**Background**

An energy company supplies unmanned offshore platforms with spares and samples. Boats take a day and helicopters cost too much for one box. Its own maintenance team wants an uncrewed hybrid-electric cargo aircraft that takes off and lands vertically and cruises on wings. The team will fly and repair it. The maker builds light aircraft. It has composite, machining, welding and electronics shops, and suppliers for castings, forgings, mouldings, extrusions, sheet metal, printing and coatings.

**Goals**

- Carry 59 kg in the team's cooled cargo box: 380 x 660 x 375 mm, 28 V, 60 W.
- Fly 400 km without refuelling, cruising at 180 km/h.
- Let the crew load the box by hand without tools, with its underside never above 1.2 m.
- Let the team exchange a damaged wing on site with hand tools, without rewiring single power cables.
- Build 24 aircraft a year at about 300,000 dollars each, with tooling paid off in two years.

**Constraints**

- On-board generation is rated 100 kW at 600 V DC and burns Jet A, which the sites store.
- The parked aircraft fits a bay 7.2 m wide and 4.8 m deep.
- Empty mass, with the cargo box, is at most 200 kg, the limit of the lifting table.
- The structure takes 3 g in flight without yielding.
- It takes a landing at 1.2 m/s sink rate, fully loaded and without help from lift, without yielding.
- It works in salt air and rain.
- A stop control on the outside cuts all propulsion. It lies at least 0.8 m from any blade, and no single fault may defeat it.

---

**What the hover asks**

I estimate 166 kg empty with the box. Cargo adds 59 kg and 52 litres of fuel about 42 kg, so take-off is near 267 kg. I size the drives for 280 kg, or 2,750 N, and the landing gear for 300 kg.

Cruise needs propellers anyway. Four separate lift rotors of 864 mm could carry the whole weight, but each would need about 31 N m, and the cruise propellers would hang idle in the hover. Tilting the propellers puts a pivot and moving power cables at every motor. I keep the motors fixed and turn their wash down with flaps. Twelve 508 mm propellers blow over the front wing, and four lift rotors under the rear wing carry the rest and trim pitch.

**Two wings in a 7.2 m bay**

Six propellers a side at 443 mm pitch set the front wing's length. The discs overlap by 65 mm, so every second one stands 32 mm ahead. One long wing would leave the lift rotors on booms. A rear wing carries them directly and adds area: about 4.3 m2 in all, for a lift coefficient near 0.42 at 180 km/h. It sweeps 26.3° forward, which brings its tips some 1,470 mm ahead of its root, within reach of a swept joiner from the front tips. The closed box is 6.4 m wide.

**Turning the wash**

A single flap would have to turn the air through one sharp corner. Three nested elements go down by 46, 68 and 86°. Two linkage stations a side drive them, each from one ball-screw ram of 40 mm stroke with a brake. At 1.5 kN the ram gives its lever 37 N m stowed (24.4 mm arm) and 44 N m lowered (29.6 mm). The flaps' hinge load in the wash is still to be measured.

**Motors and control surfaces**

A rear rotor needs about 440 N at 5,200 rpm and 20 N m, the motor's rating; its peak is 26 N m. Four take 20 N m x 545 rad/s x 4 = 44 kW. With the front propellers at about 125 N each, I estimate 85 kW at the shafts. Losses use most of what is left of 100 kW, so two 1 kWh batteries cover the peaks. The propeller and rotor motors are direct-drive outrunners on sealed bearing pairs: 6000 in front, 6003 behind.

In cruise I estimate 400 N of drag, or 33 N a propeller. At 50 m/s and 70% efficiency that is 2.4 kW against 6.1 kW rated. The 381 mm pitch advances 57 m/s at 9,000 rpm, so the blades still pull at 50 m/s.

An elevon servo gives 6 N m x 30/17 = 10.6 N m at the hinge. With a hinge coefficient of 0.3, the elevon needs under 3 N m.

**Carrying 3 g through the fuselage**

I estimate 650 N m a g at a front wing root and 800 at a rear one. The front spar is a 44 x 44 x 1.5 mm 7075 tube. Alone it would see 1,950 N m / 3,370 mm3 = 579 MPa at 3 g, above yield. Doublers 3.2 mm thick inside both flanges bring that to 284 MPa. The rear spar, with 5 mm doublers, sees 2,400 N m / 9,000 mm3 = 267 MPa. Yield is about 500.

The spars plug into welded 6061 sockets that meet on the centre plane. The rear joint is the weaker: 800 N m / 27,000 mm3 is about 30 MPa a g, or 89 MPa at 3 g, against about 110 as welded. A truss of 15 and 20 mm tubes on each side carries the rear wing's load past the engine bay to two 4 mm keels.

Lift rotors ahead of the spar also twist the rear wing. The skin is therefore a closed carbon cell with its cloth at 45°, which I estimate takes the twist from 6° to under 3°.

**Landing on two leaves and a skid**

With 80% of 300 kg on the legs, a g puts 1.18 kN on each foot. Legs and beam sag about 22 mm at 1 g, so 1.2 m/s gives 1 + √(1 + 1.44/(9.81 x 0.022)) = 3.8 g. The worst section of a leg lies at its outer bolts, and sees about 330 MPa against 390 for thick 7075 plate. At 3.8 g, with the load on the end of its shoe, the skid's 20 x 8 mm bar sees 2.24 kN x 90 mm / 213 mm3 = 946 MPa, above about 900 for hardened and tempered 42CrMo4.

A bent and hardened steel leaf would be cheaper but about 5 kg heavier a pair. Bending 24 mm 7075 to a 120 mm radius would stretch it 10%, more than I trust it to bear. So the legs are milled to shape from plate.

**Getting the box out**

A top hatch would mean lifting 64.5 kg over the fuselage side. The box slides out through the nose on two rails. The parked nose stands 10° up, so the crew pulls against 110 N plus friction, and the box doesn't run out by itself. Its underside reaches 1.05 m at full travel.

A four-bar carries the hatch up and back. Two 20 N m friction hinges on 444 mm arms hold about 9 kg. Electric bolts lock both ends of the hatch and the box.

**Processes for 24 a year**

Closed matched moulds don't pay at this number. The skins are carbon cloth and epoxy round a thin foam core, laid up on plugs and mandrels under a vacuum bag. Frames, keels and links are laser-cut plate; the frames and keels slot together and locate themselves for welding. Pods and light ribs are printed in nylon, which needs no tooling for their hollow shapes. Wing ribs that carry pods, flaps, lift rotors or joiners are milled 7075. Many pieces serve both sides when turned over. These choices serve the price.

**Heat, power and stopping**

The turbine sits behind a titanium firewall, on soft mounts. It exhausts on both flanks through lagged pipes, under hoods that turn the gas aft. Each motor has its own fused cable, and each wing's cables end in one blind-mate plug at the root.

The stop button and arming plug lie on the boom, about 0.87 m from the nearest blade. Each has two poles, one for each of two relay channels with their own fuses. Either channel alone holds the contactors and the fuel valve, so one welded relay defeats the stop.

**Building and servicing**

The skeleton is welded in a jig, then takes the leg beam, electronics and turbine. The exhaust pipes go in before the shells are bonded on. Wings are finished on the bench and plugged in; joiners, tail, covers and hatch follow, and the propellers come last.

Two pins hold a front wing and one M8 bolt a rear one. Each joiner has four M5 at each end. To reach the front pins, the team takes out the box, rails and cargo floor. Tank and turbine lift out under one cover.

**Check against the brief**

- Payload of 59 kg in the given box: the space and supply (140 W) are met; lift in the hover is to be tested. About two thirds of the front thrust must come out as lift.
- Range of 400 km: to be tested. Cruise takes 29 kW x 2.2 h / 0.9 = 71 kWh and ten minutes of hover about 16. The fuel holds 497 kWh, so the turbine must reach about 18%, with no reserve counted. One without a recuperator is likely to fall short at cruise's third of full power, so the maker's part-load figures must settle whether to add one.
- Cruise at 180 km/h: to be tested.
- Loading: met, 1.05 m, without tools.
- Wing exchange: met, with one plug a wing.
- Generation of 100 kW at 600 V: met by the unit's rating; the hover's margin is thin.
- Bay: met, 6.4 x 4.2 m.
- Empty mass: to be weighed. A tally of the pieces points to 175 kg before cables, above my estimate. With cargo and full fuel that leaves only 4 kg for cables under the 280 kg that the drives are sized for; heavier ones call for lighter pieces or stronger drives.
- 3 g: met by hand calculation for the spars and their sockets, with 89 of 110 MPa at the rear centre weld; the joiners and skins are to be tested.
- Landing at 1.2 m/s: missed at the skid, whose bar must be made stronger; the legs meet it by hand calculation with freely sliding feet. Feet that grip load the keels to an estimated four fifths of yield, and a sideways drift can bring the lower fin's spar, which carries the skid, close to yield, so it must be sized for that before release.
- Salt air and rain: to be tested, above all where aluminium meets carbon. Spars and flap links are still bare 7075 in the model and must be anodised.
- Stop control: the distance is met, 0.87 m; single faults are missed. The relays must go in series, with a blown fuse in flight worked out, before the two channels are tested with single faults.
- Price and tooling: not costed.

Keeping the exhaust off skins and crew is missed. The hoods in the model still send gas toward the carbon-epoxy skins of the rear wing roots, and must be redrawn before release to turn it clear of wing, boom and air intakes, and of anyone reaching for the stop button. Which way they should turn it is still to be worked out. Straight out, the gas would meet the inner lift rotors' discs less than 0.3 m from the skin. Straight down or up, it would pass 0.10 to 0.15 m behind the starboard intakes, and above the wing the rotors could draw it in. Aft and down, it would blow at the legs of whoever reaches for the stop button. The turbine's gas flow and temperature, and the gas's path on the ground, in the hover and in cruise, must settle the hoods' direction and length. Skin temperatures on wing and boom must then be measured on the ground, with the lift rotors turning and stopped, before any flight, and again on the first cruise, where the airstream bends the gas aft.

design.py (build123d, millimetres) builds the pieces and their assembly, and ends with product, the parts list, where each made piece names the folder of its shop programs. Its other words: bodies: what moves as one, the first standing still; joins: how the copies of a body hold; joints: a tree, each at 0 in the pose drawn; stops: copies that meet at the end of a range; loops: pins that close a linkage; cables: drawn only; order: each copy with the way it comes from, and how far; show: about six seconds of the product at work; yearly: how many are made in a year; spec: the ratings, loads, sizes and flows of such a product; drives: what moves each axis; tools: tool points with their payload; balances: it walks, flies, swims or balances. Part 1 of 6:

FILE: design.py
"""Hybrid-electric box-wing VTOL cargo aircraft with blown flaps, parked with its flaps stowed."""

import math
from collections import defaultdict
from functools import cache
from typing import NamedTuple

from build123d import *


# ---------------------------------------------------------------- sizes
# Every frame has X to port, Y aft and Z up. Stations and waterlines count from the tip of the nose.
SIDES = (1, -1)  # port, starboard
HAND = {1: "port", -1: "starboard"}
PARKED, NOSE = 10, (0, 205, 950)  # the nose stands high on the legs
DATUM = Pos(NOSE) * Rot(-PARKED, 0, 0)
BOND, SNUG = 0.15, 0.05  # epoxy bond lines, usual and thin
# All skins are carbon cloth in epoxy round a thin foam core, laid up on a plug or mandrel and cured under a vacuum bag.
PLIES = {2: (3, 160), 1.5: (2, 200), 1.2: (2, 160), 1: (2, 130)}  # by wall: plies, and their g/m2
# Unidirectional carbon runs along the span in place of the foam, above and below: thickness, and where each strip lies along the chord
FLAP_CAPS, FLAP_CAP_AT = {"first": 0.6, "second": 0.45, "third": 0.6}, (10, 50)  # from the nose; under their loads the three bend alike
SURFACE_CAPS = 0.6, [(-3, 27), (56, 66)]  # from the hinge of an elevon or a ruddervator
LAYUP_R = 1.2, 0.15  # corners, outside and inside

# Fuselage lines: station, half width, crown, belly
LINES = [(0, 0, 0, 0), (60, 106, 138, -58), (250, 218, 304, -125), (550, 284, 465, -195), (1000, 300, 611, -227), (1500, 278, 677, -140),
         (2000, 235, 659, 25), (2500, 181, 595, 178), (3000, 130, 530, 268), (3500, 88, 480, 318), (3900, 56, 446, 350)]
FULLNESS = 0.1
SKIN = 2
SEAM = 1.5
NOSE_AT, BOOM_AT, TAIL_AT, DOME_AT, TAIL_END, DOME = 60, 2350, 3290, 3760, 3890, 140
SILL_AT, SILL_SLOPE, SILL_MIDDLE = (0, 120, -75), 41, 500
SILL = Pos(SILL_AT) * Rot(SILL_SLOPE, 0, 0)  # the plane in which the hatch closes
SILL_T, RIM_T, SILL_LAND, SILL_LIP, RIM_LIP = 4, 3, 14, 95, 34
SILL_AFT_LIP, RIM_AFT_LIP, SILL_TONGUE = 946, 926, (36, 32)  # they carry the aft latch and its striker; the open rear arms dip beside the tongue
SEAL_T, SEAL_SHUT, SEAL_W = 5, 3.4, 10  # soft foam, squeezed by a third at 5 kPa
COVER_AT, COVER_END, COVER_Z = 1272, 2300, 570
COVER_SCREWS = (1400, 1850, 2220)
DOOR = (1770, 2070, 165, 345)  # stations, waterlines
DOOR_SCREWS, CLIP, CLIP_CROWNS = (1820, 2020), (40, 16, 10), {"Round": 160, "Middle": 235, "Flat": 450}  # length, width, depth; radii
INTAKES, INTAKE_D, INTAKE_PITCH = {"door": (1920, 255, 9, 5), "shell": (1850, 440, 11, 4)}, 24, 29  # 0.04 m2 to starboard: station, waterline, columns, rows
DRAINS, DRAIN_X, DRAIN_D = (1290, 1660), 25, 10  # at the low ends of the tank's and the engine's bay
FILLER_AT, FILLER_D, FILLER_NECK = (1172, 497), 96, 48
EXHAUST_AT, EXHAUST, EXHAUST_RAKE, EXHAUST_PIPE = (2200, 435), (100, 58, 0.8, 28), 6, (-104, 6)  # flat oval tube: width, height, wall, corner; 2 x 4850 mm2
LAGGING, BLANKET, BLANKET_FROM = (5, -86, EXHAUST_PIPE[1]), 10, 240  # they keep the heat off the skin: thickness and ends on each pipe, thickness on the turbine
SHIELD, SHIELD_SCREWS, EXHAUST_HOLE = (156, 120, 0.8, 540), (70, 46), (140, 100)  # length, height, thickness, radius; the skin stays 20 from the pipe
SHIELD_HOLE = (110, 68)  # the lagging packs it against the gas in the hood, and yields as the pipe moves on the turbine's mounts
HOOD, HOOD_ENDS = (72, 72, 0.8), (-58, 56)  # it turns the gas aft: height, reach, wall
PANEL = {"Air data probe": (770, 165), "Master switch": (840, 172), "Ground power socket": (910, 182), "Link antenna": (900, -60), "Stop button": (3130, 385), "Arming plug": (3230, 425)}
PANEL_HOLE, PANEL_NUT, PANEL_DEPTH, PROBE, WHIP = 22.5, (29, 5), 40, (60, 130), 90  # the probe: stand-off, reach
WING_HOLE, LEG_HOLE = (385, -95, 90, 78), (1061, -145, 96, 52)  # station, waterline, length, height; the leg has room to spring upward

FRAMES = {"nose": 300, "bay": 600, "leg": 1000, "tank": COVER_AT, "fire": 1640, "engine": 2100, "boom": BOOM_AT, "spar": 2680, "saddle": 3075, "tail": TAIL_AT}
SHELLS = {"fuselage": (NOSE_AT, BOOM_AT), "boom": (BOOM_AT, TAIL_END)}  # each is moulded in two halves
FRAME_T, FRAME_BAND, FRAME_PATCH = 2, 32, 22
FIREWALL_T, FIREWALL_GAP, FIREWALL_SCREWS = 0.4, 2, [(s * x, z) for s in SIDES for x, z in ((150, 5), (246, 280), (90, 645))]  # its gaps are filled with fireproof sealant
KEEL_X, KEEL_T, KEEL_FRONT, HALVING, SLOT_PLAY = 70, 4, 280, -60, 0.2
KEEL_WINDOWS = [(505, -105, 130, 70), (800, -70, 330, 80), (1170, -48, 160, 60), (1362, -68, 140, 115), (1535, -48, 160, 80), (830, -170, 280, 44)]  # station, waterline, length, height
FLOOR_Z, FLOOR_T, FLOOR = 15, 1.5, (170, 290, 1183)  # half width, from, to
KEEL_TOP = FLOOR_Z - FLOOR_T
FRAME_WINDOWS = {"bay": [(KEEL_TOP, 600)], "leg": [(KEEL_TOP, 440)], "tank": [(30, 112), (148, 367), (405, 700)], "fire": [(170, 255), (295, 700)],
                 "engine": [(170, 255), (295, 700)], "boom": [(255, 565)], "spar": [(290, 390)]}  # between waterlines
FRAME_HOLES = {"nose": [(128, -38, 60)], "bay": [(130, -50, 74), (205, -25, 44)], "leg": [(140, -60, 90), (225, -28, 48), (115, -148, 48), (105, 495, 80), (0, 500, 84)],
               "tank": [(135, -60, 80)], "fire": [(0, 80, 90), (115, 80, 90)], "spar": [(82, 440, 64)], "saddle": [(0, 430, 80)],
               "tail": [(0, 400, 80), (0, 468, 36), (0, 332, 36), (76, 400, 36)]}  # to each side, waterline, bore
LOOM_HOLES = [("nose", 0, -45, 50), ("bay", 0, -95, 70), ("bay", -130, -50, 70), ("leg", 0, -60, 90), ("tank", 0, -60, 90), ("engine", 0, 108, 50), ("boom", 0, 200, 50),
              ("spar", 0, 478, 50), ("saddle", 0, 340, 50)]  # frame, place and bore of each grommet
GLAND_Z, GLAND_D, FUEL_GROMMET, FUEL_AT = -35, 80, 16, (92, -25)  # the sealed ways through the firewall
LANES = {"bus": (27, -12, 14), "inner rotor": (15.5, 7, 9), "outer rotor": (5.5, 13, 9), "inner elevon": (9.5, -2, 4), "outer elevon": (3, 3, 4), "ruddervator": (3, -4, 4),
         "stop": (10, -9, 4), "rudder and antenna": (3, -11, 4), "engine": (4, -24, 4)}  # of the cables in the gland: to each side, up, diameter
GROMMET_WALL, DECK_T = 2, 4
DECKS = {"power": (178, 612, 990, -130), "avionics": (160, 440, 570, -42), "engine": (126, FRAMES["fire"] + FRAME_T / 2, FRAMES["engine"] - FRAME_T / 2, 150)}  # half width, from, to, waterline
DECK_WINDOWS = {"engine": [(66, 1700, 84, 80), (24, 1925, 26, 300)]}  # beside the units: place, width, length
BEARER_X, BEARER_Z, BEARER = 135, 276, 14
# A truss on each side carries the rear wing's and the skid's loads past the engine bay to the keels: 15 MPa a g in the longerons
TRUSS_X, TRUSS_TOE = 195, 4.7  # at the fire frame
TRUSS = {s: Pos(s * TRUSS_X, FRAMES["fire"], 0) * Rot(0, 0, s * TRUSS_TOE) * Pos(0, -FRAMES["fire"], 0) for s in SIDES}
LONGERON, DIAGONAL, NODE_GAP = (20, 20, 1.2, 1), (15, 15, 1, 1), 16  # width, height, wall, corner; from a frame to the middle of a diagonal's foot
LONGERONS = {"top": ((1600, 545), (2735, 504)), "low": ((1260, 13), (2735, 292))}  # along the truss, waterline
NODES = [("low", "tank"), ("top", "fire"), ("low", "engine"), ("top", "boom"), ("low", "spar")]
RAIL_X, RAIL_L, RAIL_T, RAIL_H, RAIL_SCREWS, CLEAT = 66, 880, 3, 15, (320, 742, 1164), (25, 30, 12)
RAIL_SCREW_X = KEEL_X + KEEL_T / 2 + CLEAT[0] / 2
BOX, BOX_AT, BOX_Z, BOX_R, BOX_WALL, BOX_FANS = (380, 660, 375), 525, 36, 16, 25, (80, 210)  # cargo box: width, length, height
BOX_TRAVEL, BOX_SHOWN, HOOD_H, HOOD_BROW, HOOD_BAND = 920, 580, 95, (120, 57), (345, 410)  # the brow: run and drop
LID_AT, LID_Z, LID_PIN, LID_SWING, LID_KNUCKLES = 135, BOX[2] - 48, 8 - BOX[0] / 2, 100, (190, 500)  # the lid's hinge, on the starboard side
CLASP, CLASP_PIN, CLASP_SWING = (285, 330), (BOX[0] / 2 - 4, LID_Z - 26), 90
BOX_END, BOX_STOP_Z, PAYLOAD_SOCKET, PAYLOAD_Z, PAYLOAD_SCREWS = BOX_AT + BOX[1], 148, (20, 30, 44), 75, 28  # the keels rise behind the box
LATCH, LATCH_EARS, LATCH_BOLT, LATCH_THROW, STRIKER_T = (50, 30, 24), 21, (12, 12), 12, 5  # case; bolt: diameter, reach
HATCH_LATCHES = {"hatch latch": (0, 60), "aft hatch latch": (24, 945)}  # one holds each end of the hatch down: its striker, across and along the sill
UNLATCHED = dict.fromkeys(HATCH_LATCHES, LATCH_THROW)
HATCH_LATCH_X, STRIKER_HOLE, LOCK_TOP, LOCK_BEAM = -5.5, LATCH_BOLT[0] + 1, BOX_Z - 2, (8, 60, -24)  # the beam: thickness, width of its tongue, foot
LOCK_FACE = FRAMES["bay"] + FRAME_T / 2 + LOCK_BEAM[0]
CARGO_LOCK_AT = LOCK_FACE + LATCH[2] / 2

# Hatch four-bar: pivots on the fuselage and on the hatch, as station and waterline
HATCH_ARMS = {"front": ((665, 437), (262, 250)), "rear": ((785, 507), (376, 344))}
HATCH_SWING, HINGE_X, ARM_W, HINGE_ROOT, HATCH_STOP_R, FRICTION_D, FRICTION_SHAFT = 153, 40, 18, (455, 525), 45, 26, 12

LEG_AT = (0, 1061, -150)
LEG = DATUM * Pos(LEG_AT) * Rot(-8, 0, 0)
LEG_T, SHIN_T, FOOT_T, LEG_BREAK = 24, 20, 16, 0.5  # the leaf thins from its root to the end of the knee, and on to the foot; its edges are broken
LEG_W, FOOT_W, LEG_ROOT, LEG_KNEE, LEG_SPLAY, KNEE_R, FOOT_R, TOE_UP, TOE = 80, 48, 80, 192, 70, 120, 120, 18, 18  # the radii are the middle line's
LEG_BOLT_X, LEG_BEAM = (100, 160), (176, 140, 20)  # the beam: half length, width, thickness
LEG_BOLTS = [(x, s * 22) for x in LEG_BOLT_X for s in (-1, 1)]  # class 10.9, 30 N m, with thread lock
LEG_PIN, LEG_PIN_AT = (6, 24), 130  # a spring pin locates each leg before it is bolted

INCIDENCE, DIHEDRAL, SWEEP = 5, 7.2, 3.6
FLOW = DATUM * Pos(0, 312, -116) * Rot(-INCIDENCE, 0, 0)
FRONT = {s: FLOW * Rot(0, -s * DIHEDRAL, 0) * Rot(0, 0, s * SWEEP) for s in SIDES}
WING_ROOT, WING_TIP, WING_WALL, WING_BELLY, WING_BACK = 410, 3170, 1.5, -20, 118
WING_COVE = [(WING_BACK, -6), (127, 16), (150, 25.5), (207, 28), (264, 25)]  # the underside of the shroud over the flaps
WING_TOP = [(0, 0), (3, 9), (12, 18.5), (35, 30), (70, 36), (114, 37), (184, 35.5), (264, 28.5)]
WING_CHIN = [(0, 0), (2.5, -8.5), (12, -16.5), (30, WING_BELLY)]
# Spars: at 280 kg a g asks 650 N m of a front root and 800 N m of a rear one, about 90 MPa; they stay elastic at 3.8 g
SPARS, SPAR_R, SPAR_AT, SPAR_ROOT = {"front": (44, 44, 1.5), "rear": (50, 40, 1.7)}, 3, (64, 6), 14  # width, height, wall
DOUBLERS, DOUBLER_TIP = {"front": (34, 3.2, 200, 1900), "rear": (42, 5, 120, 2000)}, 8  # bonded inside both flanges: width, thickness, start and end of the taper
LINERS, LINER_WALL = {"front": (40, 34, 220), "rear": (46, 26, 130)}, 2  # between the doublers, it backs the webs in the socket: width, height, end
SOCKET_OVER, SPAR_PLAY, SOCKET_R, SOCKET_END, ROOT_PINS, ROOT_PIN_D = 14, 0.3, 10, 200, (40, 112), 12
SOCKET_HEIGHTS = {"front": 62, "rear": 60}  # their thick flanges carry each wing's moment through the weld on the centre plane
SOCKETS, SOCKET_WALL = {wing: (SPARS[wing][0] + SOCKET_OVER, h) for wing, h in SOCKET_HEIGHTS.items()}, (SOCKET_OVER - SPAR_PLAY) / 2
SOCKET_FLANGES = {wing: (h - SPARS[wing][1] - SPAR_PLAY) / 2 for wing, h in SOCKET_HEIGHTS.items()}
WING_PLUG, WING_JACK_L, WING_JACK_END = (26, 22, 12), 34, {"front": 408.5, "rear": 112}  # blind-mate connector at each root: outside, nose, depth
PIN_THREAD, PIN_PITCH, PIN_BOSS, PIN_HEAD = 16, 1.5, (28, 20), (26, 12)
RIB_T, RIB_SCREWS, RIB_SEAT, CONDUIT, CONDUIT_D, DROP = 15, (35, 94), 20, (17.5, 3), 19, (-13, 22, 8)
BUSH_WALL = 1  # a nylon bush keeps the looms off each metal rib and each hole of the rotor arms
RIB_BUSH_D = CONDUIT_D + 2 * BUSH_WALL
TIP_SCREWS = [(24, -6), (24, 14), (100, -6), (100, 22)]
FAIRING = [(40, -140, 604, 118, -42, 55), (100, -114, 561, 112, -41, 24), (170, -78, 505, 95, -37, 4), (250, -34, 440, 62, -29, 0), (330, -8, 396, 43, -22, 0),
           (WING_ROOT, 0, 377, 37, -20, 0)]  # X, nose, chord, top, bottom, rise of the nose
FAIRING_WALL, FAIRING_NOSE, FAIRING_EDGE, FAIRING_GAP = 1.2, {1: 56, -1: 16}, (-19, -16), 1.5  # under and over its trailing edge; the wing flexes clear of it
PRINT_WALL = 1.8

# Propellers and pods
POD_FIRST, POD_PITCH, POD_COUNT, DEEP_PODS = 650, 443, 6, (1, 4)
PODS = [POD_FIRST + i * POD_PITCH for i in range(POD_COUNT)]
THRUST_Z, DISC_Y = -66, (-195, -227)  # every second disc stands ahead, so that the discs overlap
FRONT_PROP, REAR_PROP = (508, 46, 381), (864, 88, 305)  # diameter, chord, pitch: 20 x 15 and 34 x 12 inch
BLADE = [(0.22, 0.85, 0.16), (0.34, 1, 0.12), (0.52, 0.94, 0.1), (0.7, 0.77, 0.09), (0.86, 0.56, 0.08), (1, 0.22, 0.1)]  # shares of radius, chord and thickness
BLADE_ANGLES = {1: (12, 88, 52, -30, 24, 58), -1: (22, -18, 58, -72, -20, 38)}
ROTOR_ANGLES = {1: (-86, -84), -1: (-80, -70)}
POD_R, POD_ESC_AT = 34, (-12, -83)
POD_ROWS = [(-75, 34, -100, -31), (-30, 31, -99, -20), (5, 28, -97, 2), (50, 22, -95, 8), (95, 14, -91, 0), (135, 5, -86, -30)]  # Y, half width, bottom, top
DEEP_TROUGH, DEEP_PYLON, DEEP_CHIN, DEEP_TOP, DEEP_BACK = (39, 22), (36, 30), DISC_Y[0] + 21, -105, 136  # half width and rounding of each
DEEP_KEEL, DEEP_CREST = [(-42, -187), (-14, -174), (200, -170)], [(-22, -22), (14, 10), (200, 10)]
DEEP_NECK = [(-85, 33, -99, -33), (-60, 29, -96, -36), (-40, 22, -88, -44)]
DEEP_POD_SCREWS, DEEP_ESC_AT = [(-100, -128), (-20, -66), (64, -36)], (-23, -2, -92)
ESCS, ESC_EAR, ESC_EAR_T = {"front": (84, 34, 24, 11), "rear": (130, 30, 30, 16)}, 12, 3  # motor controllers: length, width, height, depth of the fins

# Outrunner motors, along Z from the mounting face
FLANGE_T, STACK_Z, SKIRT_L, BELL_T, HUB_T, BELL_PRESS = 6, 10, 6, 6, 14, 0.04


class Motor(NamedTuple):
    outside: float
    stator: float
    stack: float
    stem: float
    bearing: tuple  # bore, outside, width, inner ring
    thread: int
    relief: tuple  # diameter, width
    washer: float  # under the inner nut
    ends: tuple  # of the shaft
    hub: tuple  # diameter, circle and size of its two screws
    slots: int
    poles: int

    stack_top = property(lambda self: STACK_Z + self.stack)
    stem_top = property(lambda self: self.stack_top + 5)
    bell_z = property(lambda self: self.stem_top + 3)
    hub_z = property(lambda self: self.bell_z + BELL_T)
    disc_z = property(lambda self: self.hub_z + HUB_T / 2)
    hub_top = property(lambda self: self.hub_z + HUB_T)
    seat = property(lambda self: self.bearing[1] / 2 - 0.005)  # M7
    collar = property(lambda self: math.floor(self.bearing[3] - 0.5))


MOTORS = {"front": Motor(72, 62, 28, 32, (10, 26, 8, 15.1), 8, (6.2, 2), 0, (-11, 78), (44, 28, 4), 24, 22),  # bearings 6000-2RS
          "rear": Motor(114, 102, 40, 42, (17, 35, 10, 22.8), 12, (9.5, 3), 2, (-18, 97), (60, 44, 5), 36, 42)}  # 6003-2RS; edgewise flight puts 45 N m, 95 MPa, on the shaft
SPIGOT_D, SPIGOT_L, SPIGOT_BORE, LEAD_R, LEAD_D = 62, 14, 50, 21, 6
REAR_BASE_T, REAR_BASE_D, MOUNT_HOLES, MOUNT_DEPTH, BASE_VENTS, INDEX_MAGNET, PROP_WASHER = 10, 58, (11, 22), 11, (20, 42), (6, 3), (13, 24, 2.5)  # vents: bore, radius
SPINNER, SPINNER_BAND, SPINNER_THREAD, SPINNER_PINS, SPINNER_HOLES = (40, 42), 8, 14.5, (4, 4), (9, 11.5, 17)  # six lighten it: bore, radius, depth
DISC_Z, SPINNER_M = MOTORS["front"].disc_z, MOTORS["front"].thread

# Flaps: three nested elements on a chain of four-bars; pivots as Y and Z with the flaps stowed
FLAP_SPAN, FLAP_WALL, FLAP_NOSE_R, FLAP_EDGE_R, FLAP_RIB_T, FLAP_SCREWS = (WING_ROOT + 3, WING_TIP - 3), 1.2, 5, 1.5, 6, (24.5, 37.5)
FLAP_THREAD = 11  # in the carriers
FLAP_SPAR, FLAP_SPAR_AT, FLAP_OVERHANG = (25, 15, 1, 1.5), sum(FLAP_SCREWS) / 2, 400  # width, height, wall, corner; past each carrier
FLAP_NOSES = {"first": 121, "second": 178, "third": 235}  # stowed, each lies flush with the wing's belly, and its tail covers the next one's nose
FLAP_BACKS = {"first": [(0, 0), (3, 6), (25, 24), (55, 36), (111, 39), (165, 32.5)], "second": [(0, 0), (3, 6), (18, 17), (40, 24.5), (98, 27.5), (154, 16.5)],
              "third": [(0, 0), (3, 6), (13, 12), (29, 15), (85, 11.5), (142, -1)]}
FLAP_COVES = {"first": [(45, -5), (51, -1), (66, 15), (95, 27.5), (130, 31.5), (165, 29.5)], "second": [(45, -5), (51, -1), (63, 12), (85, 18.5), (120, 18.5), (154, 13.5)],
              "third": [(60, -5), (100, -4.8), (142, -4)]}
PIVOT = {"bracket first": (183, -124), "bracket lever": (205, -160), "lever second": (263, -52), "rocker first": (214, -76), "rocker second": (197, -103),
         "crank first": (245, -62), "crank second": (224, -93), "crank third": (203, -125), "stay second": (290, -60), "stay third": (259, -95),
         "ram lever": (180, -137), "bracket ram": (-140, -155)}
KNEES, CHEEK_SCREWS, CHEEK_WASHER = {"first": (172, -80), "third": (330, -59)}, [(154, -131), (184, -148)], (6.4, 12, 1.6)
RAM_STROKE, RAM_D, RAM_CASE, ROD_D, RAM_PLAY = 40, 32, 215, 12, 1  # the stroke lowers the flaps by 46, 68 and 86 degrees
CARRIER_X, CARRIER_T, LINK_T, LINK_GAP, PIVOT_D, BUSH_D, RAM_X = 8, 10, 8, 1.7, 8, 10, -15
CARRIER_W, LINK_W, EYE_D, CARRIER_PAD = 12, 8, 16, (25, 16, 10)  # the pad: length, depth, toe
RAM_PIN, RAM_EYE, RAM_FOOT_L, RAM_HEAD_L = 10, 20, 25, 16  # the foot's screw passes through the bracket with its shoulder
LINK_X, SHOULDER = CARRIER_T / 2 + LINK_GAP + LINK_T / 2, 10  # a link's middle from the carrier's
LEVER_SHOULDER, LEVER_THREAD = SHOULDER + CARRIER_T, 11  # the lever's pivot takes the ram's thrust: its shoulder, ISO 7379, passes through the bracket

# Rear wing: flat, swept forward
REAR_INCIDENCE, REAR_SWEEP = 7.3, 26.3
REAR_FLOW = DATUM * Pos(0, 2765, 470) * Rot(-REAR_INCIDENCE, 0, 0)
REAR = {s: REAR_FLOW * Rot(0, 0, -s * REAR_SWEEP) for s in SIDES}
REAR_ROOT, REAR_TIP, REAR_WALL, HINGE_Y = 118, 3090, 1.5, 210  # root and tip count square to the flow
REAR_TOP = [(0, 0), (2.5, 7.5), (12, 16), (38, 25), (75, 28.5), (140, 22), (205, 9)]
REAR_BOTTOM = [(0, 0), (2.5, -6.5), (12, -13), (38, -18.5), (75, -20), (140, -16.5), (205, -9)]
TUBE_AT, TUBE_ENDS = (75, 4), (-24, 3430)  # of the spar, before its tip is mitred
REAR_BOLT_AT, ROTOR_RIB_BACK, ROTOR_RIB_FOOT, ROTOR_RIB_PITCH = 20, 117, -16.5, 33  # three ribs carry each rotor's arm
SADDLE_T, SADDLE = 4, [("spar", 271, 516), (2860, 292, 514), ("saddle", 318, 484), ("tail", 320, 480)]  # frame or place along the truss, foot, top
SADDLE_WINDOWS = [[(2790, 314), (2850, 385), (2925, 330)], [(2885, 430), (2885, 480), (3050, 458), (3050, 350), (2980, 345)],
                  [(3105, 345), (3105, 430), (3230, 345)], [(3140, 455), (3266, 455), (3266, 368)]]
REAR_RIB_T, REAR_RIB_SCREWS, REAR_RIB_SEAT, REAR_CONDUIT, REAR_DROP, REAR_ROOT_RIB = 16, (42, 108), 18, (22, 2), 26, 150
ROTORS, ARM, ARM_ENDS, ARM_SPACER, ARM_NUT = (959, 2188), (46, 30, 1.6, 2), (-281, 136), (6.4, 12, 12), (11, 8)  # arm: width, height, wall, corner; nut plate: width, thickness
ARM_BOLTS = [(k * ROTOR_RIB_PITCH, y) for y, ribs in zip(REAR_RIB_SCREWS, ((0, 1), (0, -1))) for k in ribs]  # either side of the arm's middle, so that thrust doesn't roll it
ARM_TOP, ARM_DROP, ARM_LEAD_D, ARM_LEADS = ROTOR_RIB_FOOT - ARM_SPACER[2], (ROTOR_RIB_PITCH / 2, REAR_CONDUIT[0]), 14, 35
ROTOR_SEAT, ROTOR_ESC_AT = Pos(0, -250, ARM_TOP - ARM[1]), (-ARM[0] / 2, -115, ARM_TOP - ARM[1] / 2)
POD_SLANT, FIN_ROOT_SLANT = 50, 45  # as they lie in the printer's chamber
PARK_SENSOR = (8, 9.5, 58)  # diameter, and its ends above the seat; it reads the magnet in the shaft's end across 1.5 mm
ROTOR_POD_ROWS = [(-266, 26, -62, -25, 9), (-225, 27.5, -65, -22, 13), (-150, 28, -68, -19, 15), (-60, 28, -70, -10, 16), (10, 28, -69, 4, 16), (70, 28, -66, 6, 14), (139, 26.5, -62.5, 4, 9)]  # and corner
ROTOR_POD_WALL, ROTOR_POD_VENTS = 1.4, (6, (-170, -90, 20))  # in the outboard flank: bore, places
ELEVON_HINGES, HINGE_PIN, HINGE_WALL, HINGE_GAP, ELEVON_SWING = (1150, 2130, 3110), 5, 0.5, 8, 20
SERVO, SERVO_AT, SERVO_ARM, HORN, HORN_T, PUSHROD_HOLE = (40, 130, 20), (135, -31), 17, 30, 5, 6.1  # case: width, length, height
ELEVON_L, HORN_X = ELEVON_HINGES[1] - ELEVON_HINGES[0] - HINGE_GAP, SERVO[0] / 2 + 0.3 + HORN_T / 2  # the horn stands in the elevon's middle, beside its servo
SERVOS = [(a + b) / 2 - HORN_X for a, b in zip(ELEVON_HINGES, ELEVON_HINGES[1:])]
SURFACE_CHORD, SURFACE_R, SURFACE_WALL, SURFACE_EDGE, REAR_BACK = 70, 8, 1, 1.3, HINGE_Y - 9.5
SURFACE_RIB, HORN_FOOT, DOG_TONGUE = (16, 54), 34, (6, 22, 6)  # thickness and reach; the tongue: from, to, thickness
REAR_TIP_SCREWS, REAR_TIP_RIB = [(y, z) for y in (36, 140) for z in (-5, 11)], (10, 156)  # thickness, length

# Tip joiner: one moulding from wing to wing, with a rib bonded into each end
STRUT_X, STRUT_FOOT, STRUT_SWEEP, STRUT_RISE = 3183, (256, 486), 54, 305  # the foot of its leading edge in the flow frame
STRUT = {s: FLOW * Pos(s * STRUT_X, *STRUT_FOOT) * Rot(-STRUT_SWEEP, 0, 0) for s in SIDES}  # Z runs up the leading edge
STRUT_CHORD, STRUT_T, JOINER_WALL, JOINER_EDGE, JOINER_RIB, JOINER_COLLAR, FLANGED_HEAD = 120, 32, 1.5, 1.9, (6, 165), 8, 11.8  # the rib: thickness, length
HEEL, HEEL_RISE = [(296, 17), (322, -4)], 12  # it closes on the flaps' ends: its back behind the shroud, and where it has run into the strut
ELBOW_REACH = {"lower": (1.2, 1.4, 0.6), "upper": (1.7, 1.3, 1.3)}  # how far an elbow keeps the wing's way, and the strut's at nose and tail

# Fins: X along the span, Y along the flow. Rows: X, leading edge, hinge, thickness
VEE, VEE_AT = 30, (0, 3391, 425)
VEE_FIN = {s: DATUM * Pos(VEE_AT) * Rot(-INCIDENCE, 0, 0) * Rot(0, -90 + s * (90 - VEE), 0) for s in SIDES}
LOW_FIN = Location(Plane((0, 3490, 730), (0, 0, -1), (1, 0, 0)))
FINS = {"vee": dict(rows=[(0, 0, 311, 44), (1120, 346, 558, 30)], root=100, tip=1095, spar=(-108, 700), ribs=(100, 440, 760)),
        "low": dict(rows=[(0, 0, 415, 48), (575, 227, 415, 34)], root=130, tip=555, spar=(-115, 445), ribs=(130, 340))}
FOIL = [(0, 0), (0.015, 0.28), (0.08, 0.62), (0.22, 0.9), (0.42, 1), (0.72, 0.82)]  # shares of chord and half thickness
FIN_WALL, FIN_TUBE, FIN_TUBE_WALL, FIN_SPAR_AHEAD, FIN_RIB_T, FIN_GAP, TAIL_SERVO, SERVO_SUNK, RUDDER_SWING = 1.2, 25, 2.9, 155, 16, 4, (24, 62), 4, 25
STUB_FOOT, DOG_FACE, TIP_PIN_SEAT = {"vee": 24, "low": 30}, 5, 12
FIN_HUB, FIN_HUB_WALL, FIN_HUB_BORE = (3510, 3538, 3588), 3, (412, 36)  # it takes the three spars in the boom: front, web, back; waterline, bore
FIN_HUB_WEB, FIN_SOCKET = 12, (40, 70)  # the web carries the fins' moments from the sockets to the skin; a socket's diameter and length
FIN_SCREW_AT, FIN_SCREW_SEAT = {"vee": -48, "low": -20}, 17.5  # one screw through its spar holds each fin
SKID_BAR, SKID_RAKE, SKID_R, SKID_SHOE, SKID_HEAD = (8, 20), 43, 24, 40, 64  # thickness and width; lengths of the shoe, and ahead of the post
SKID_POST, SKID_STEM, SKID_GUSSET = (19, 1.5), (80, 52), (4, 5, 7)  # diameter, wall; in the spar and below it; thickness, gap to the fin, band

# Power plant
TURBINE_AT, TURBINE_FEET, ISOLATOR = (1670, EXHAUST_AT[1]), (1730, 2030), (30, 20)
GENERATOR_R, COMBUSTOR_R, TURBINE_PORTS = 85, 112, {"fuel": (70, 2000), "igniter": (-34, 2000)}
HOT_END = [(COMBUSTOR_R, BLANKET_FROM), (COMBUSTOR_R, 410), (85, 450), (85, 575), (60, 595), (0, 595)]  # radius, place
TURBINE_ROTOR = [(12, 20), (32, 30), (32, 140), (12, 150), (12, 190), (22, 190), (70, 235), (12, 245), (12, 400), (62, 405), (35, 450), (12, 455)]  # radius, place
TANK, TANK_SCREWS = (340, 360, 470), [(s * 120, z) for s in SIDES for z in (130, 385)]  # 52 litres; it lifts out under the engine cover
TANK_AT, VALVE_AT = Pos(0, FRAMES["tank"] + FRAME_T / 2, FLOOR_Z), (110, 0, 56)  # the shut-off valve sits on its outlet, in the front wall
UNITS = {  # bought boxes: length, width, height, deck, places on it
    "Battery": (310, 102, 125, "power", [(s * 125, 810) for s in SIDES]),
    "Distribution box": (210, 124, 95, "power", [(0, 735)]),
    "Converter": (84, 56, 40, "power", [(s * 33, 925) for s in SIDES]),
    "Radio": (96, 70, 30, "avionics", [(118, 505)]),
    "Rectifier": (260, 130, 85, "engine", [(-55, 1800)]),
    "Engine controller": (90, 70, 30, "engine", [(-55, 2020)]),
    "Fuel valve": (50, 40, 55, "tank", []),
    "Fuel filter": (70, 48, 50, "engine", [(70, 1800)]),
    "Fuel pump": (70, 44, 46, "engine", [(70, 1910), (70, 2020)])}
UNIT_EAR, SENSOR_SCREWS = 12, 14
SENSORS = {"Navigation antenna": ((44, 16, 44), [("leg", 1, 580), ("boom", 1, 580)]), "Radar altimeter": ((50, 24, 60), [("leg", -1, -185)])}  # width, height, length; frame, face, waterline
RADIO_WINDOW = 140  # carbon screens radio waves, so a square of skin over each antenna and under the altimeter is laid up in glass cloth
BOARD_T, BOARD_MARGIN, BOARD_LIFT = 1.6, 5, 8
BOARDS = {"Flight board": (100, 110, 0, 505), "Stop board": (76, 100, -118, 505)}  # width, length, place on the avionics deck
PLUGS = {"Flight board": {"28 V": (-34, 49), "CAN 1": (42, 28), "CAN 2": (42, -36), "Radio": (-34, -45), "Stop board": (2, -45)},
         "Stop board": {"Channel A": (-20, 38), "Channel B": (14, 38), "Flight board": (-3, -41)}}

# Drives: rated and peak N m or N, and degrees or mm a second; estimates for 280 kg at take-off.
# Trimmed in the hover, a rear rotor gives up to 440 N at 5200 rpm and 20 N m (thrust and power coefficients 0.085 and 0.028); at 5900 rpm it gives 560 N.
MOTOR_RATINGS = {"front": (6.5, 9, 9000 * 6), "rear": (20, 26, 5900 * 6)}
RAM_RATING, LATCH_RATING, ELEVON_RATING, RUDDER_RATING, GENERATOR_RATING = (1500, 2500, 15), (40, 60, 20), (10, 18, 100), (5, 9, 120), (16, 20, 60000 * 6)

# ---------------------------------------------------------------- helpers
X, Y, Z = Vector(1, 0, 0), Vector(0, 1, 0), Vector(0, 0, 1)
BASE = (Align.CENTER, Align.CENTER, Align.MIN)
CUT, COMMON = Mode.SUBTRACT, Mode.INTERSECT
PITCH = {3: 0.5, 4: 0.7, 5: 0.8, 6: 1, 8: 1.25, 12: 1.75}
LOCK_NUTS = {4: (7, 3.2, 4.2), 6: (10, 5.2, 7), 8: (13, 6.8, 9.2), 12: (18, 10.8, 14.4)}  # across flats, height of the hexagon, height


def sin(degrees):
    return math.sin(math.radians(degrees))


def cos(degrees):
    return math.cos(math.radians(degrees))


def tan(degrees):
    return math.tan(math.radians(degrees))


def spot(place, *point):
    return (place * Pos(*point)).position


def way(place, direction):
    return (spot(place, direction) - place.position).normalized()


def facing(at, direction):
    return Location(Plane(Vector(at), z_dir=Vector(direction)))


def rod(at, direction, d, length):
    return Solid.make_cylinder(d / 2, length, Plane(Vector(at), z_dir=Vector(direction)))


def block(x0, x1, y0, y1, z0, z1):
    return Solid.make_box(abs(x1 - x0), abs(y1 - y0), abs(z1 - z0), Plane((min(x0, x1), min(y0, y1), min(z0, z1))))


def tapped(at, direction, d, depth, pitch=None):
    """A blind thread with the drilled run-out under it."""
    pitch = pitch or PITCH[d]
    return rod(at, direction, d, depth).fuse(rod(at, direction, d - pitch, depth + 3 * pitch))


def handed(part, side):
    return part if side > 0 else mirror(part, Plane.YZ, mode=Mode.PRIVATE)


def slanted(part, turn):
    """The piece in the axes of the machine that makes it."""
    with BuildPart() as piece:
        add(part.transform_shape(Matrix(turn.wrapped.Transformation())))
    return piece.part


def arcs(points):
    """A chain of arcs through an odd number of points."""
    return [Edge.make_three_point_arc(*points[i:i + 3]) for i in range(0, len(points) - 2, 2)]


def closed(*runs):
    """The face inside runs of points: arcs within a run, straight lines from each run to the next."""
    runs = [[Vector(p) for p in run] for run in runs]
    edges = []
    for run, following in zip(runs, runs[1:] + runs[:1]):
        edges += arcs(run)
        if (run[-1] - following[0]).length > 1e-6:
            edges.append(Edge.make_line(run[-1], following[0]))
    face = Face(Wire(edges))
    return face if face.normal_at().Z > 0 else -face


def flank(table, inset=0.0, start=None):
    """Points along one side of a wing section from its nose, or from a point where it runs along start; set in by inset."""
    up = math.copysign(1, table[1][1])
    curve = Edge.make_spline(table, [start or (0, up), (Vector(table[-1]) - Vector(table[-2])).normalized()], scale=False).geom_adaptor()
    knots = [0]
    for a, b in zip(table, table[1:]):
        knots += [knots[-1] + math.dist(a, b) / 2, knots[-1] + math.dist(a, b)]
    return [Vector(curve.Value(k)) + Vector(curve.DN(k, 1)).normalized().cross(Z) * inset * up for k in knots]


def docked(points, length):
    """The same run, ending so much sooner."""
    return [*points[:-1], points[-1] + (points[-2] - points[-1]).normalized() * length]


def eased(section, inset):
    """Cloth takes no sharp corner."""
    turns = lambda v: [edge.tangent_at(Vector(v)) for edge in section.edges() if v in edge.vertices()]
    return section.fillet_2d(LAYUP_R[inset > 0], [v for v in section.vertices() if Vector.cross(*turns(v)).length > 0.7])


def spanwise(section, start, end):
    """A section in Y and Z, drawn out along X."""
    return Solid.extrude(Plane.YZ.offset(start) * section.face(), X * (end - start))


class Template(NamedTuple):
    """What is cut out of a cured skin: an outline in a plane, and how deep."""
    plane: Plane
    outline: Face
    depth: float

    room = property(lambda self: Solid.extrude(self.plane * self.outline, self.plane.z_dir * self.depth))


def rounded(width, height, radius, at=(0, 0)):
    with BuildSketch() as outline:
        with Locations(tuple(at)):
            RectangleRounded(width, height, radius)
    return outline.face()


def bars(pairs, width):
    """Round-ended bars between pairs of points, as one face."""
    with BuildSketch() as web:
        for a, b in pairs:
            a, b = Vector(a), Vector(b)
            with Locations((a + b) / 2):
                SlotCenterToCenter((b - a).length, width, rotation=math.degrees(math.atan2((b - a).Y, (b - a).X)))
    return web.sketch


def socket_corners(wing, middle):
    """The octagon round a spar socket's section."""
    (u, v), cut = (size / 2 for size in SOCKETS[wing]), SOCKET_R * (1 - tan(22.5))
    return [(middle[0] + a * y, middle[1] + b * z) for y, z in ((u, v - cut), (u - cut, v)) for a in SIDES for b in SIDES]


def outlined(points, margin):
    """The face round a cloud of points."""
    corners, hull = sorted((round(a, 1), round(b, 1)) for a, b in points), []
    for run in (corners, corners[::-1]):
        chain = []
        for p in run:
            while len(chain) > 1 and (Vector(chain[-1]) - Vector(chain[-2])).cross(Vector(p) - Vector(chain[-2])).Z <= 0:
                chain.pop()
            chain.append(p)
        hull += chain[:-1]
    with BuildSketch() as hole:
        Polygon(*hull, align=None)
        offset(amount=margin)
    return hole.sketch


def turned(points):
    """A body of revolution about Z, from radii and heights."""
    return Solid.revolve(Plane.XZ * polygon(*points), 360, Axis.Z)


def around(count, first=0):
    return [Rot(0, 0, first + 360 * i / count) for i in range(count)]


def oval(y, half, bottom, top, full=FULLNESS):
    """A pod's section across Y."""
    turn = [oval_point(half, bottom, top, 22.5 * i, full) for i in range(16)]
    return Wire([Edge.make_spline([(x, y, z) for x, z in turn], periodic=True, parameters=list(range(17)))])


def oval_point(half, bottom, top, angle, full=FULLNESS):
    s, c = sin(angle), cos(angle)
    return half * s * (1 + full * c * c), (top + bottom) / 2 - (top - bottom) / 2 * c * (1 + full * s * s)


def pod_body(rows, wall=0.0, full=FULLNESS):
    return Solid.make_loft([oval(y, half - wall, bottom + wall, top - wall, full) for y, half, bottom, top in rows])


# ---------------------------------------------------------------- fuselage surface
@cache
def fair_lines():
    return Edge.make_spline([row[1:] for row in LINES], parameters=[math.sqrt(row[0]) for row in LINES]).geom_adaptor()


def loft_point(root, angle):
    """The outer surface at station root squared; angle 0 is the belly, 180 the crown."""
    half, top, bottom = Vector(fair_lines().Value(root))
    y = root * root
    dome = math.sqrt(1 - (max(y - DOME_AT, 0) / DOME) ** 2)
    x, z = oval_point(half, bottom, top, angle)
    middle = (top + bottom) / 2
    return Vector(x * dome, y, middle + (z - middle) * dome)


def skin_point(root, angle, wall):
    """The same, a wall further in. Its sections stay flat and lie one wall further aft."""
    point = loft_point(root, angle)
    if root > 0 and wall:
        out = (loft_point(root + 0.001, angle) - point).cross(loft_point(root, angle + 0.01) - loft_point(root, angle - 0.01)).normalized()
        out = out if out.dot(Vector(sin(angle), 0, -cos(angle))) > 0 else -out
        point -= Vector(out.X, 0, out.Z) * wall * (1 + out.Y) / (1 - out.Y ** 2)
    return point + Y * wall


@cache
def skin_face(start, end, wall, beyond=0):
    first, last = (math.sqrt(max(y - wall, 0)) for y in (start, end))
    count = max(48 if end > DOME_AT else 12, round((last - first) / 1.5))
    angles = [-beyond + (180 + 2 * beyond) * j / 24 for j in range(25)]
    grid = [[skin_point(first + (last - first) * i / count, a, wall) for a in angles] for i in range(count + 1)]
    return Face.make_surface_from_array_of_points(grid, tol=0.02, min_deg=3, max_deg=5)

@cache
def half_body(start, end, wall=0.0):
    """The solid port half of the fuselage between two stations."""
    face = skin_face(start, end, wall)
    edges = [e for e in face.edges() if e.length > 1]
    ends = [e for e in edges if e.bounding_box().size.Y < 0.1]
    chords = [Edge.make_line(e @ 0, e @ 1) for e in ends]
    middle = Face(Wire([e for e in edges if e not in ends] + chords))
    return Solid(Shell([face, middle, *(Face(Wire([e, c])) for e, c in zip(ends, chords))]))


@cache
def whole_body(start, end, wall=0.0):
    half = half_body(start, end, wall)
    return half.fuse(half.mirror(Plane.YZ))


def on_skin(origin, direction, wall=0.0):
    """Where a line from inside meets the skin, and the outward normal there."""
    origin, direction = Vector(origin), Vector(direction)
    if (origin + direction * 50).X < -1e-6:
        return tuple(Vector(-v.X, v.Y, v.Z) for v in on_skin((-origin.X, origin.Y, origin.Z), (-direction.X, direction.Y, direction.Z), wall))
    face = skin_face(0, 1200, wall, 10) if origin.Y < 800 else skin_face(500, DOME_AT, wall, 10)
    hits = [(p, n) for p, n in face.find_intersection_points(Axis(origin, direction)) if (p - origin).dot(direction) > 0]
    point, normal = min(hits, key=lambda hit: (hit[0] - origin).length)
    return point, normal if normal.dot(direction) > 0 else -normal


def lining(plane, thick, angles):
    """Points, in a plate's own plane, of the outline that just fits inside the skin."""
    points = []
    for angle in angles:
        direction = plane.x_dir * cos(angle) + plane.y_dir * sin(angle)
        starts = [plane.origin + plane.z_dir * face * thick / 2 for face in (-1, 1)]
        reach = min((on_skin(s, direction, SKIN + SNUG)[0] - s).length for s in starts)
        points.append(Vector(cos(angle), sin(angle)) * reach)
    return points


def set_in(points, band):
    """The same outline a band further in; it starts and ends on the centre line."""
    ring = [Vector(-points[1].X, points[1].Y), *points, Vector(-points[-2].X, points[-2].Y)]
    return [p + Z.cross((b - a).normalized()) * band for a, p, b in zip(ring, ring[1:], ring[2:])]


def polygon(*points):
    return closed(*([p] for p in points))


def both_sides(points):
    return closed(points, [Vector(-p.X, p.Y) for p in reversed(points)])


def spread(half, height, count=32):
    """Angles that share out an oval's half evenly."""
    return [math.degrees(math.atan2(-height * cos(180 * i / count), half * sin(180 * i / count))) for i in range(count + 1)]


@cache
def frame_outline(station, thick):
    half, top, bottom = Vector(fair_lines().Value(math.sqrt(station)))
    middle = (top + bottom) / 2
    return [p + Y * middle for p in lining(Plane((0, station, middle), X, -Y), thick, spread(half, top - middle))]


@cache
def sill_outline(level, thick):
    return [p + Y * SILL_MIDDLE for p in lining(Plane(SILL * Pos(0, SILL_MIDDLE, level)), thick, spread(290, SILL_MIDDLE, 48))]


# ---------------------------------------------------------------- fuselage skins
@cache
def clip_places(side):
    """On the inside of the fixed skin beside each cover screw: Z outward, X away from the cover."""
    places = {}
    for name, stations, level, toward in (("cover", COVER_SCREWS, COVER_Z, -1), ("door top", DOOR_SCREWS, DOOR[3], 1), ("door foot", DOOR_SCREWS, DOOR[2], -1)):
        for y in stations:
            _, out = on_skin((0, y, level), X * side, SKIN)
            point, out = on_skin((0, y, level + toward * CLIP[0] / 4 * math.hypot(out.X, out.Y)), X * side, SKIN)
            across = (Y - out * out.Y).cross(out).normalized()
            places[name, y] = Location(Plane(point, across * math.copysign(1, across.Z * toward), out))
    return places


def clip_kind(place):
    """The clip whose crown just fits the hollow of the skin."""
    sag = sum((place.position - on_skin(spot(place, s * CLIP[0] / 2, 0, -10), way(place, Z), SKIN)[0]).dot(way(place, Z)) for s in SIDES)
    return max((radius, kind) for kind, radius in CLIP_CROWNS.items() if radius < CLIP[0] ** 2 / 4 / sag)[1]


def skin_openings(name, side):
    """What is cut out of a half shell, as it lies to port."""
    if name == "boom":
        return [Template(Plane.YZ.offset(60), rear_root_hole().face(), 200)]
    outlines = [rounded(length, height, 12, at) for *at, length, height in (WING_HOLE, LEG_HOLE)]
    outlines.append(rounded(DOOR[1] - DOOR[0], DOOR[3] - DOOR[2], 6, ((DOOR[0] + DOOR[1]) / 2, (DOOR[2] + DOOR[3]) / 2)))
    outlines.append(rounded(*EXHAUST_HOLE, EXHAUST_HOLE[1] / 2 - 1, EXHAUST_AT))
    outlines.append(rounded(COVER_END - COVER_AT, 130, 6, ((COVER_AT + COVER_END) / 2, COVER_Z + 65)))
    return [Template(Plane.YZ.offset(-10), outline, 330) for outline in outlines]


def radio_windows(name):
    """The glass cloth in a half shell: the seam that it lies on, and its first and last station."""
    start, end = SHELLS[name]
    middles = [("crown" if z > 0 else "belly", FRAMES[frame] + face * (FRAME_T + size[2]) / 2) for size, places in SENSORS.values() for frame, face, z in places]
    windows = [(seam, max(y - RADIO_WINDOW / 2, start), min(y + RADIO_WINDOW / 2, end)) for seam, y in middles]
    return [(seam, first, last) for seam, first, last in windows if first < last]


def intake_holes(name):
    y, z, *counts = INTAKES[name]
    return [(y + p.position.X, z + p.position.Y) for p in GridLocations(INTAKE_PITCH, INTAKE_PITCH, *counts).local_locations]


@cache
def skin_holes(name, side):
    """Drilled in a half shell, as it lies to port: the place, the way out, the bore, and how far the drill runs to each side."""
    flank_holes = [(at, PANEL_HOLE) for at in PANEL.values()] + [(at, INTAKE_D) for at in intake_holes("shell")]
    holes = [(*on_skin((0, *at), X), d, 8) for at, d in flank_holes] if side < 0 else [(on_skin((0, *FILLER_AT), X)[0], X, FILLER_NECK + 2, 40)]
    holes += [(*on_skin((DRAIN_X, y, 100), -Z), DRAIN_D, 8) for y in DRAINS] + [(screw.position, way(screw, Z), 4.5, 8) for screw in shield_screws(1)]
    axes = [(rear_bolt_place(1).position, way(rear_bolt_place(1), Z), 16)]  # ways in for the wing bolt, the fins' spars and their servos
    for _, kind, place in tail_fins()[::2]:
        hinge = place * hinge_frame(kind)
        axes += [(spot(hinge, -TAIL_SERVO[1], y, 0), way(hinge, X), d + 1) for y, d in ((-FIN_SPAR_AHEAD, FIN_TUBE), (0, TAIL_SERVO[0]))]
    holes += [(on_skin(at, out)[0], out, d, 12) for at, out, d in axes]
    return [hole for hole in holes if SHELLS[name][0] < hole[0].Y < SHELLS[name][1]]


@cache
def make_shell(name, side):
    start, end = SHELLS[name]
    with BuildPart() as half:
        add(half_body(start + BOND, end))
        add(half_body(start - 20, end - SKIN if name == "boom" else end + 20, SKIN), mode=CUT)
        split(bisect_by=Plane.YZ.offset(BOND / 2), keep=Keep.TOP)
        if name == "fuselage":
            split(bisect_by=Plane(SILL), keep=Keep.BOTTOM)
        add([opening.room for opening in skin_openings(name, side)], mode=CUT)
        add([rod(at - out * run, out, d, 2 * run) for at, out, d, run in skin_holes(name, side)], mode=CUT)
    return handed(half.part, side)


@cache
def make_hatch():
    """Drawn in the plane of the sill."""
    with BuildPart() as hatch:
        add(SILL.inverse() * half_body(0, 950))
        add(SILL.inverse() * half_body(0, 960, SKIN), mode=CUT)
        split(bisect_by=Plane.XY.offset(SEAL_SHUT), keep=Keep.TOP)
        mirror(about=Plane.YZ)
    return hatch.part


@cache
def rear_root_hole():
    """The rear wing's section with its trailing edge, seen from the side where it passes the skin."""
    nose = [REAR_TOP[0], *REAR_TOP[1:], (HINGE_Y + SURFACE_CHORD, 1)], [*REAR_BOTTOM[1:], (HINGE_Y + SURFACE_CHORD, -1)]
    local, points = DATUM.inverse() * REAR[1], []
    for y, z in nose[0] + nose[1]:
        points += [on_skin(spot(local, -y * tan(REAR_SWEEP) + 20, y, z), way(local, X), wall)[0] for wall in (0, SKIN)]
    return outlined([(p.Y, p.Z) for p in points], 3.5)


def rear_bolt_place(side):
    return DATUM.inverse() * REAR[side] * Pos(side * REAR_BOLT_AT, *TUBE_AT)


def cover_holes(names, sides):
    """Screw places of a cover: the point on the inside, and the outward direction."""
    return [(spot(p, -CLIP[0] / 2, 0, 0), way(p, Z)) for side in sides for (name, _), p in clip_places(side).items() if name in names]


@cache
def make_engine_cover():
    with BuildPart() as cover:
        add(whole_body(COVER_AT + SEAM, COVER_END - 2 * SEAM))
        add(whole_body(COVER_AT - 20, COVER_END + 20, SKIN), mode=CUT)
        split(bisect_by=Plane.XY.offset(COVER_Z + SEAM), keep=Keep.TOP)
        add([rod(at - out * 5, out, 4, 15) for at, out in cover_holes(["cover"], SIDES)], mode=CUT)
    return cover.part


@cache
def make_door(side):
    """The port door opens on the fuel gear; the starboard one lets in air for the turbine."""
    with BuildPart() as door:
        add(half_body(DOOR[0] + 2 * SEAM, DOOR[1] - 2 * SEAM))
        add(half_body(DOOR[0] - 20, DOOR[1] + 20, SKIN), mode=CUT)
        add(block(100, 400, 0, BOOM_AT, DOOR[2] + SEAM, DOOR[3] - SEAM), mode=COMMON)
        add([rod(at - out * 5, out, 4, 15) for at, out in cover_holes(["door top", "door foot"], [1])], mode=CUT)
        if side < 0:
            add([rod((0, *at), X, INTAKE_D, 400) for at in intake_holes("door")], mode=CUT)
    return handed(door.part, side)


@cache
def make_cover_clip(kind):
    (length, width, depth), crown = CLIP, CLIP_CROWNS[kind]
    with BuildPart() as clip:
        with Locations((0, 0, -0.08 - crown)):
            Cylinder(crown, width, rotation=(90, 0, 0))
        add(block(-length * 0.75, length / 4, -width, width, -depth, 0), mode=COMMON)
        add(rod((-length / 2, 0, 0), -Z, 2.9, depth), mode=CUT)
    return clip.part


# ---------------------------------------------------------------- frames, keels and decks
def sill_height(station, level):
    return SILL_AT[2] + (station - SILL_AT[1]) * tan(SILL_SLOPE) + level / cos(SILL_SLOPE)


def frame_place(name):
    return Pos(0, FRAMES[name], 0) * Rot(90, 0, 0)


def crossing(prism, corners, plate, thick, margin=SLOT_PLAY / 2):
    """Where a prism along its X, with these corners in Y and Z, passes a plate; in the plate's axes."""
    local, points = plate.inverse() * prism, []
    for corner in corners:
        start, along = spot(local, 0, *corner), way(local, X)
        points += [start + along * (s * thick / 2 - start.Z) / along.Z for s in SIDES]
    return outlined([(p.X, p.Y) for p in points], margin)


def on_truss(frame, inboard=0):
    """How far along the truss a frame's middle lies."""
    return FRAMES["fire"] + (FRAMES[frame] - FRAMES["fire"] + inboard * sin(TRUSS_TOE)) / cos(TRUSS_TOE)


def truss_line(start, end, side):
    """X runs from one point of the truss to another."""
    start, end = Vector(0, *start), Vector(0, *end)
    return TRUSS[side] * Location(Plane(start, end - start, X.cross(end - start)))


def longeron_slots(frame, margin=SLOT_PLAY / 2):
    corners = [(a * LONGERON[0] / 2, b * LONGERON[1] / 2) for a in SIDES for b in SIDES]
    return [crossing(truss_line(start, end, s), corners, frame_place(frame), FRAME_T, margin) for start, end in LONGERONS.values() for s in SIDES if start[0] < FRAMES[frame] < end[0]]


def saddle_place(side):
    """It laps the longerons' inboard faces; X runs along the truss, Y up."""
    return TRUSS[side] * Pos(-side * (LONGERON[0] + SADDLE_T) / 2, 0, 0) * Location(Plane.YZ)


def firewall_holes():
    return [(0, GLAND_Z, GLAND_D), (*FUEL_AT, FUEL_GROMMET + 2 * GROMMET_WALL), *((x, z, 4.5) for x, z in FIREWALL_SCREWS)]


def frame_holes(name):
    holes = [(s * x, z, d) for x, z, d in FRAME_HOLES.get(name, []) for s in SIDES] + [(x, z, d + 2 * GROMMET_WALL) for at, x, z, d in LOOM_HOLES if at == name]
    holes += [(s * SENSOR_SCREWS, z, 4.5) for _, places in SENSORS.values() for at, _, z in places for s in SIDES if at == name]
    return {*holes, *{"tank": [(*at, 6.6) for at in TANK_SCREWS], "fire": firewall_holes()}.get(name, [])}


@cache
def make_frame(name):
    station, thick, slots = FRAMES[name], FRAME_T, longeron_slots(name)
    edge = frame_outline(station, thick)
    top = {"nose": KEEL_TOP, "bay": sill_height(station - thick / 2, -SILL_T - 0.05), "engine": COVER_Z}.get(name, 800)
    patches = [Face(Wire.make_circle(FRAME_PATCH, Plane(slot.face().center()))) for slot in slots]
    if name == "saddle":
        slots = [crossing(saddle_place(s), [(z, k * SADDLE_T / 2) for z in SADDLE[2][1:] for k in SIDES], frame_place(name), thick) for s in SIDES]
    with BuildPart() as frame:
        with BuildSketch():
            add(both_sides(edge))
            with Locations((0, top)):
                Rectangle(800, 800, align=(Align.CENTER, Align.MIN), mode=CUT)
            for low, high in FRAME_WINDOWS.get(name, []):
                add((both_sides(set_in(edge, FRAME_BAND)) & polygon((-400, low), (400, low), (400, high), (-400, high))) - patches, mode=CUT)
            for x, z, d in frame_holes(name):
                with Locations((x, z)):
                    Circle(d / 2, mode=CUT)
            for slot in slots:
                add(slot, mode=CUT)
            if station < FRAMES["fire"]:
                with Locations([(s * KEEL_X, HALVING) for s in SIDES]):
                    Rectangle(KEEL_T + SLOT_PLAY, 300, align=(Align.CENTER, Align.MAX), mode=CUT)
        extrude(amount=thick / 2, both=True)
    return frame.part


@cache
def make_firewall():
    """It covers the whole of the fire frame on the engine's side."""
    half, _, _, level = DECKS["engine"]
    with BuildPart() as wall:
        with BuildSketch():
            add(both_sides(set_in(frame_outline(FRAMES["fire"], FRAME_T), 1)))
            add(longeron_slots("fire", FIREWALL_GAP), mode=CUT)
            with Locations((0, level + DECK_T / 2)):
                RectangleRounded(2 * (half + FIREWALL_GAP), DECK_T + 2 * FIREWALL_GAP, 1, mode=CUT)
            with Locations([(s * BEARER_X, BEARER_Z) for s in SIDES]):
                RectangleRounded(BEARER + 2 * FIREWALL_GAP, BEARER + 2 * FIREWALL_GAP, 1, mode=CUT)
            for x, z, d in firewall_holes():
                with Locations((x, z)):
                    Circle(d / 2, mode=CUT)
        extrude(amount=FIREWALL_T)
    return wall.part


@cache
def make_keel():
    """Drawn as seen from port: X is the station, Y the waterline."""
    end = FRAMES["fire"] - FRAME_T / 2
    stations = [KEEL_FRONT + (end - KEEL_FRONT) * (i / 12) ** 1.3 for i in range(13)]
    belly = [(y, on_skin((KEEL_X + KEEL_T, y, 100), -Z, SKIN)[0].Z + 3) for y in stations]
    back, place = FRAMES["tank"] - FRAME_T / 2, DATUM * Pos(KEEL_X, 0, 0) * Location(Plane.YZ)
    box_stop = [(back, KEEL_TOP)], [(back, BOX_STOP_Z)], [(BOX_END + 20, BOX_STOP_Z)], [(BOX_END, BOX_STOP_Z - 20)], [(BOX_END, KEEL_TOP)]
    with BuildPart() as keel:
        with BuildSketch():
            add(closed(belly, [(end, KEEL_TOP)], *box_stop, [(KEEL_FRONT, KEEL_TOP)]))
            with Locations([(y, HALVING) for y in FRAMES.values() if y < end]):
                Rectangle(FRAME_T + SLOT_PLAY, 300, align=(Align.CENTER, Align.MIN), mode=CUT)
            for _, start, stop, level in (DECKS["power"], DECKS["avionics"]):
                with Locations(((start + stop) / 2, level + (DECK_T + SLOT_PLAY) / 2)):
                    Rectangle(stop - start + SLOT_PLAY, DECK_T + SLOT_PLAY, mode=CUT)
            for y, z, length, height in KEEL_WINDOWS:
                with Locations((y, z)):
                    RectangleRounded(length, height, 20, mode=CUT)
            with Locations((back - 32, (KEEL_TOP + BOX_STOP_Z) / 2)):
                SlotOverall(100, 36, rotation=90, mode=CUT)
            with Locations(payload_screws()):
                Circle(2.25, mode=CUT)
            add(crossing(FRONT[1], socket_corners("front", SPAR_AT), place, KEEL_T, BOND), mode=CUT)
            add(crossing(LEG, [(y - LEG_W / 2, LEG_T / 2 + z) for y in (0, LEG_BEAM[1]) for z in (0, LEG_BEAM[2])], place, KEEL_T, BOND), mode=CUT)
        extrude(amount=KEEL_T / 2, both=True)
    return keel.part


def payload_screws():
    return [(BOX_END + PAYLOAD_SOCKET[1] / 2, PAYLOAD_Z + s * PAYLOAD_SCREWS / 2) for s in SIDES]


@cache
def make_lock_beam():
    """Between the keels; its tongue rises through the floor, and the cargo presses the lock against it."""
    (thick, tongue, foot), half = LOCK_BEAM, KEEL_X - KEEL_T / 2
    edge = [(half, foot), (half, KEEL_TOP), (tongue / 2, KEEL_TOP), (tongue / 2, LOCK_TOP - 4)]
    return link(polygon(*edge, *((-x, z) for x, z in edge[::-1])), thick, {4: [(s * LATCH_EARS, LOCK_TOP - LATCH[0] / 2) for s in SIDES]})  # M4


def unit_screws(name):
    length, width = UNITS[name][:2]
    return [(x, s * (length + UNIT_EAR) / 2) for s in SIDES for x in ((-width / 2 + 12, width / 2 - 12) if length > 200 else (0,))]


def board_screws(name):
    width, length = BOARDS[name][:2]
    return [(a * (width / 2 - BOARD_MARGIN), b * (length / 2 - BOARD_MARGIN)) for a in SIDES for b in SIDES]


def deck_taps(deck):
    return [(x + u, y + v) for name, row in UNITS.items() if row[3] == deck for x, y in row[4] for u, v in unit_screws(name)]


def standoff_holes(deck):
    return [(x + u, y + v) for name, (_, _, x, y) in BOARDS.items() for u, v in board_screws(name) if deck == "avionics"]


@cache
def make_deck(deck):
    half, start, end, _ = DECKS[deck]
    with BuildPart() as plate:
        with BuildSketch():
            with Locations((0, (start + end) / 2)):
                RectangleRounded(2 * half, end - start, 6)
            for length, width, _, on, places in UNITS.values():
                if on == deck:
                    with Locations(places):
                        RectangleRounded(width - (24 if length > 200 else 12), length - 16, 10, mode=CUT)
            for width, length, *place in BOARDS.values():
                if deck == "avionics":
                    with Locations(tuple(place)):
                        RectangleRounded(width - 24, length - 16, 10, mode=CUT)
            for x, y, width, length in DECK_WINDOWS.get(deck, []):
                with Locations((x, y)):
                    RectangleRounded(width, length, 10, mode=CUT)
            with Locations(deck_taps(deck)):
                Circle(2, mode=CUT)  # M4
            for place in standoff_holes(deck):
                with Locations(place):
                    Circle(2.1, mode=CUT)
        extrude(amount=DECK_T)
    return plate.part


@cache
def make_cargo_floor():
    half, start, end = FLOOR
    with BuildPart() as floor:
        with BuildSketch():
            with Locations((0, (start + end) / 2)):
                RectangleRounded(2 * half, end - start, 20)
            with Locations([(s * RAIL_SCREW_X, y) for s in SIDES for y in RAIL_SCREWS]):
                Circle(2.75, mode=CUT)
            with Locations((0, CARGO_LOCK_AT - LOCK_BEAM[0] / 2)):
                RectangleRounded(LOCK_BEAM[1] + 4, LATCH[2] + LOCK_BEAM[0] + 4, 2, mode=CUT)
            with Locations((0, (start + end) / 2 + 150)):
                RectangleRounded(96, 540, 20, mode=CUT)
                with GridLocations(262, 280, 2, 2):
                    RectangleRounded(54, 260, 20, mode=CUT)
        extrude(amount=FLOOR_T)
    return floor.part
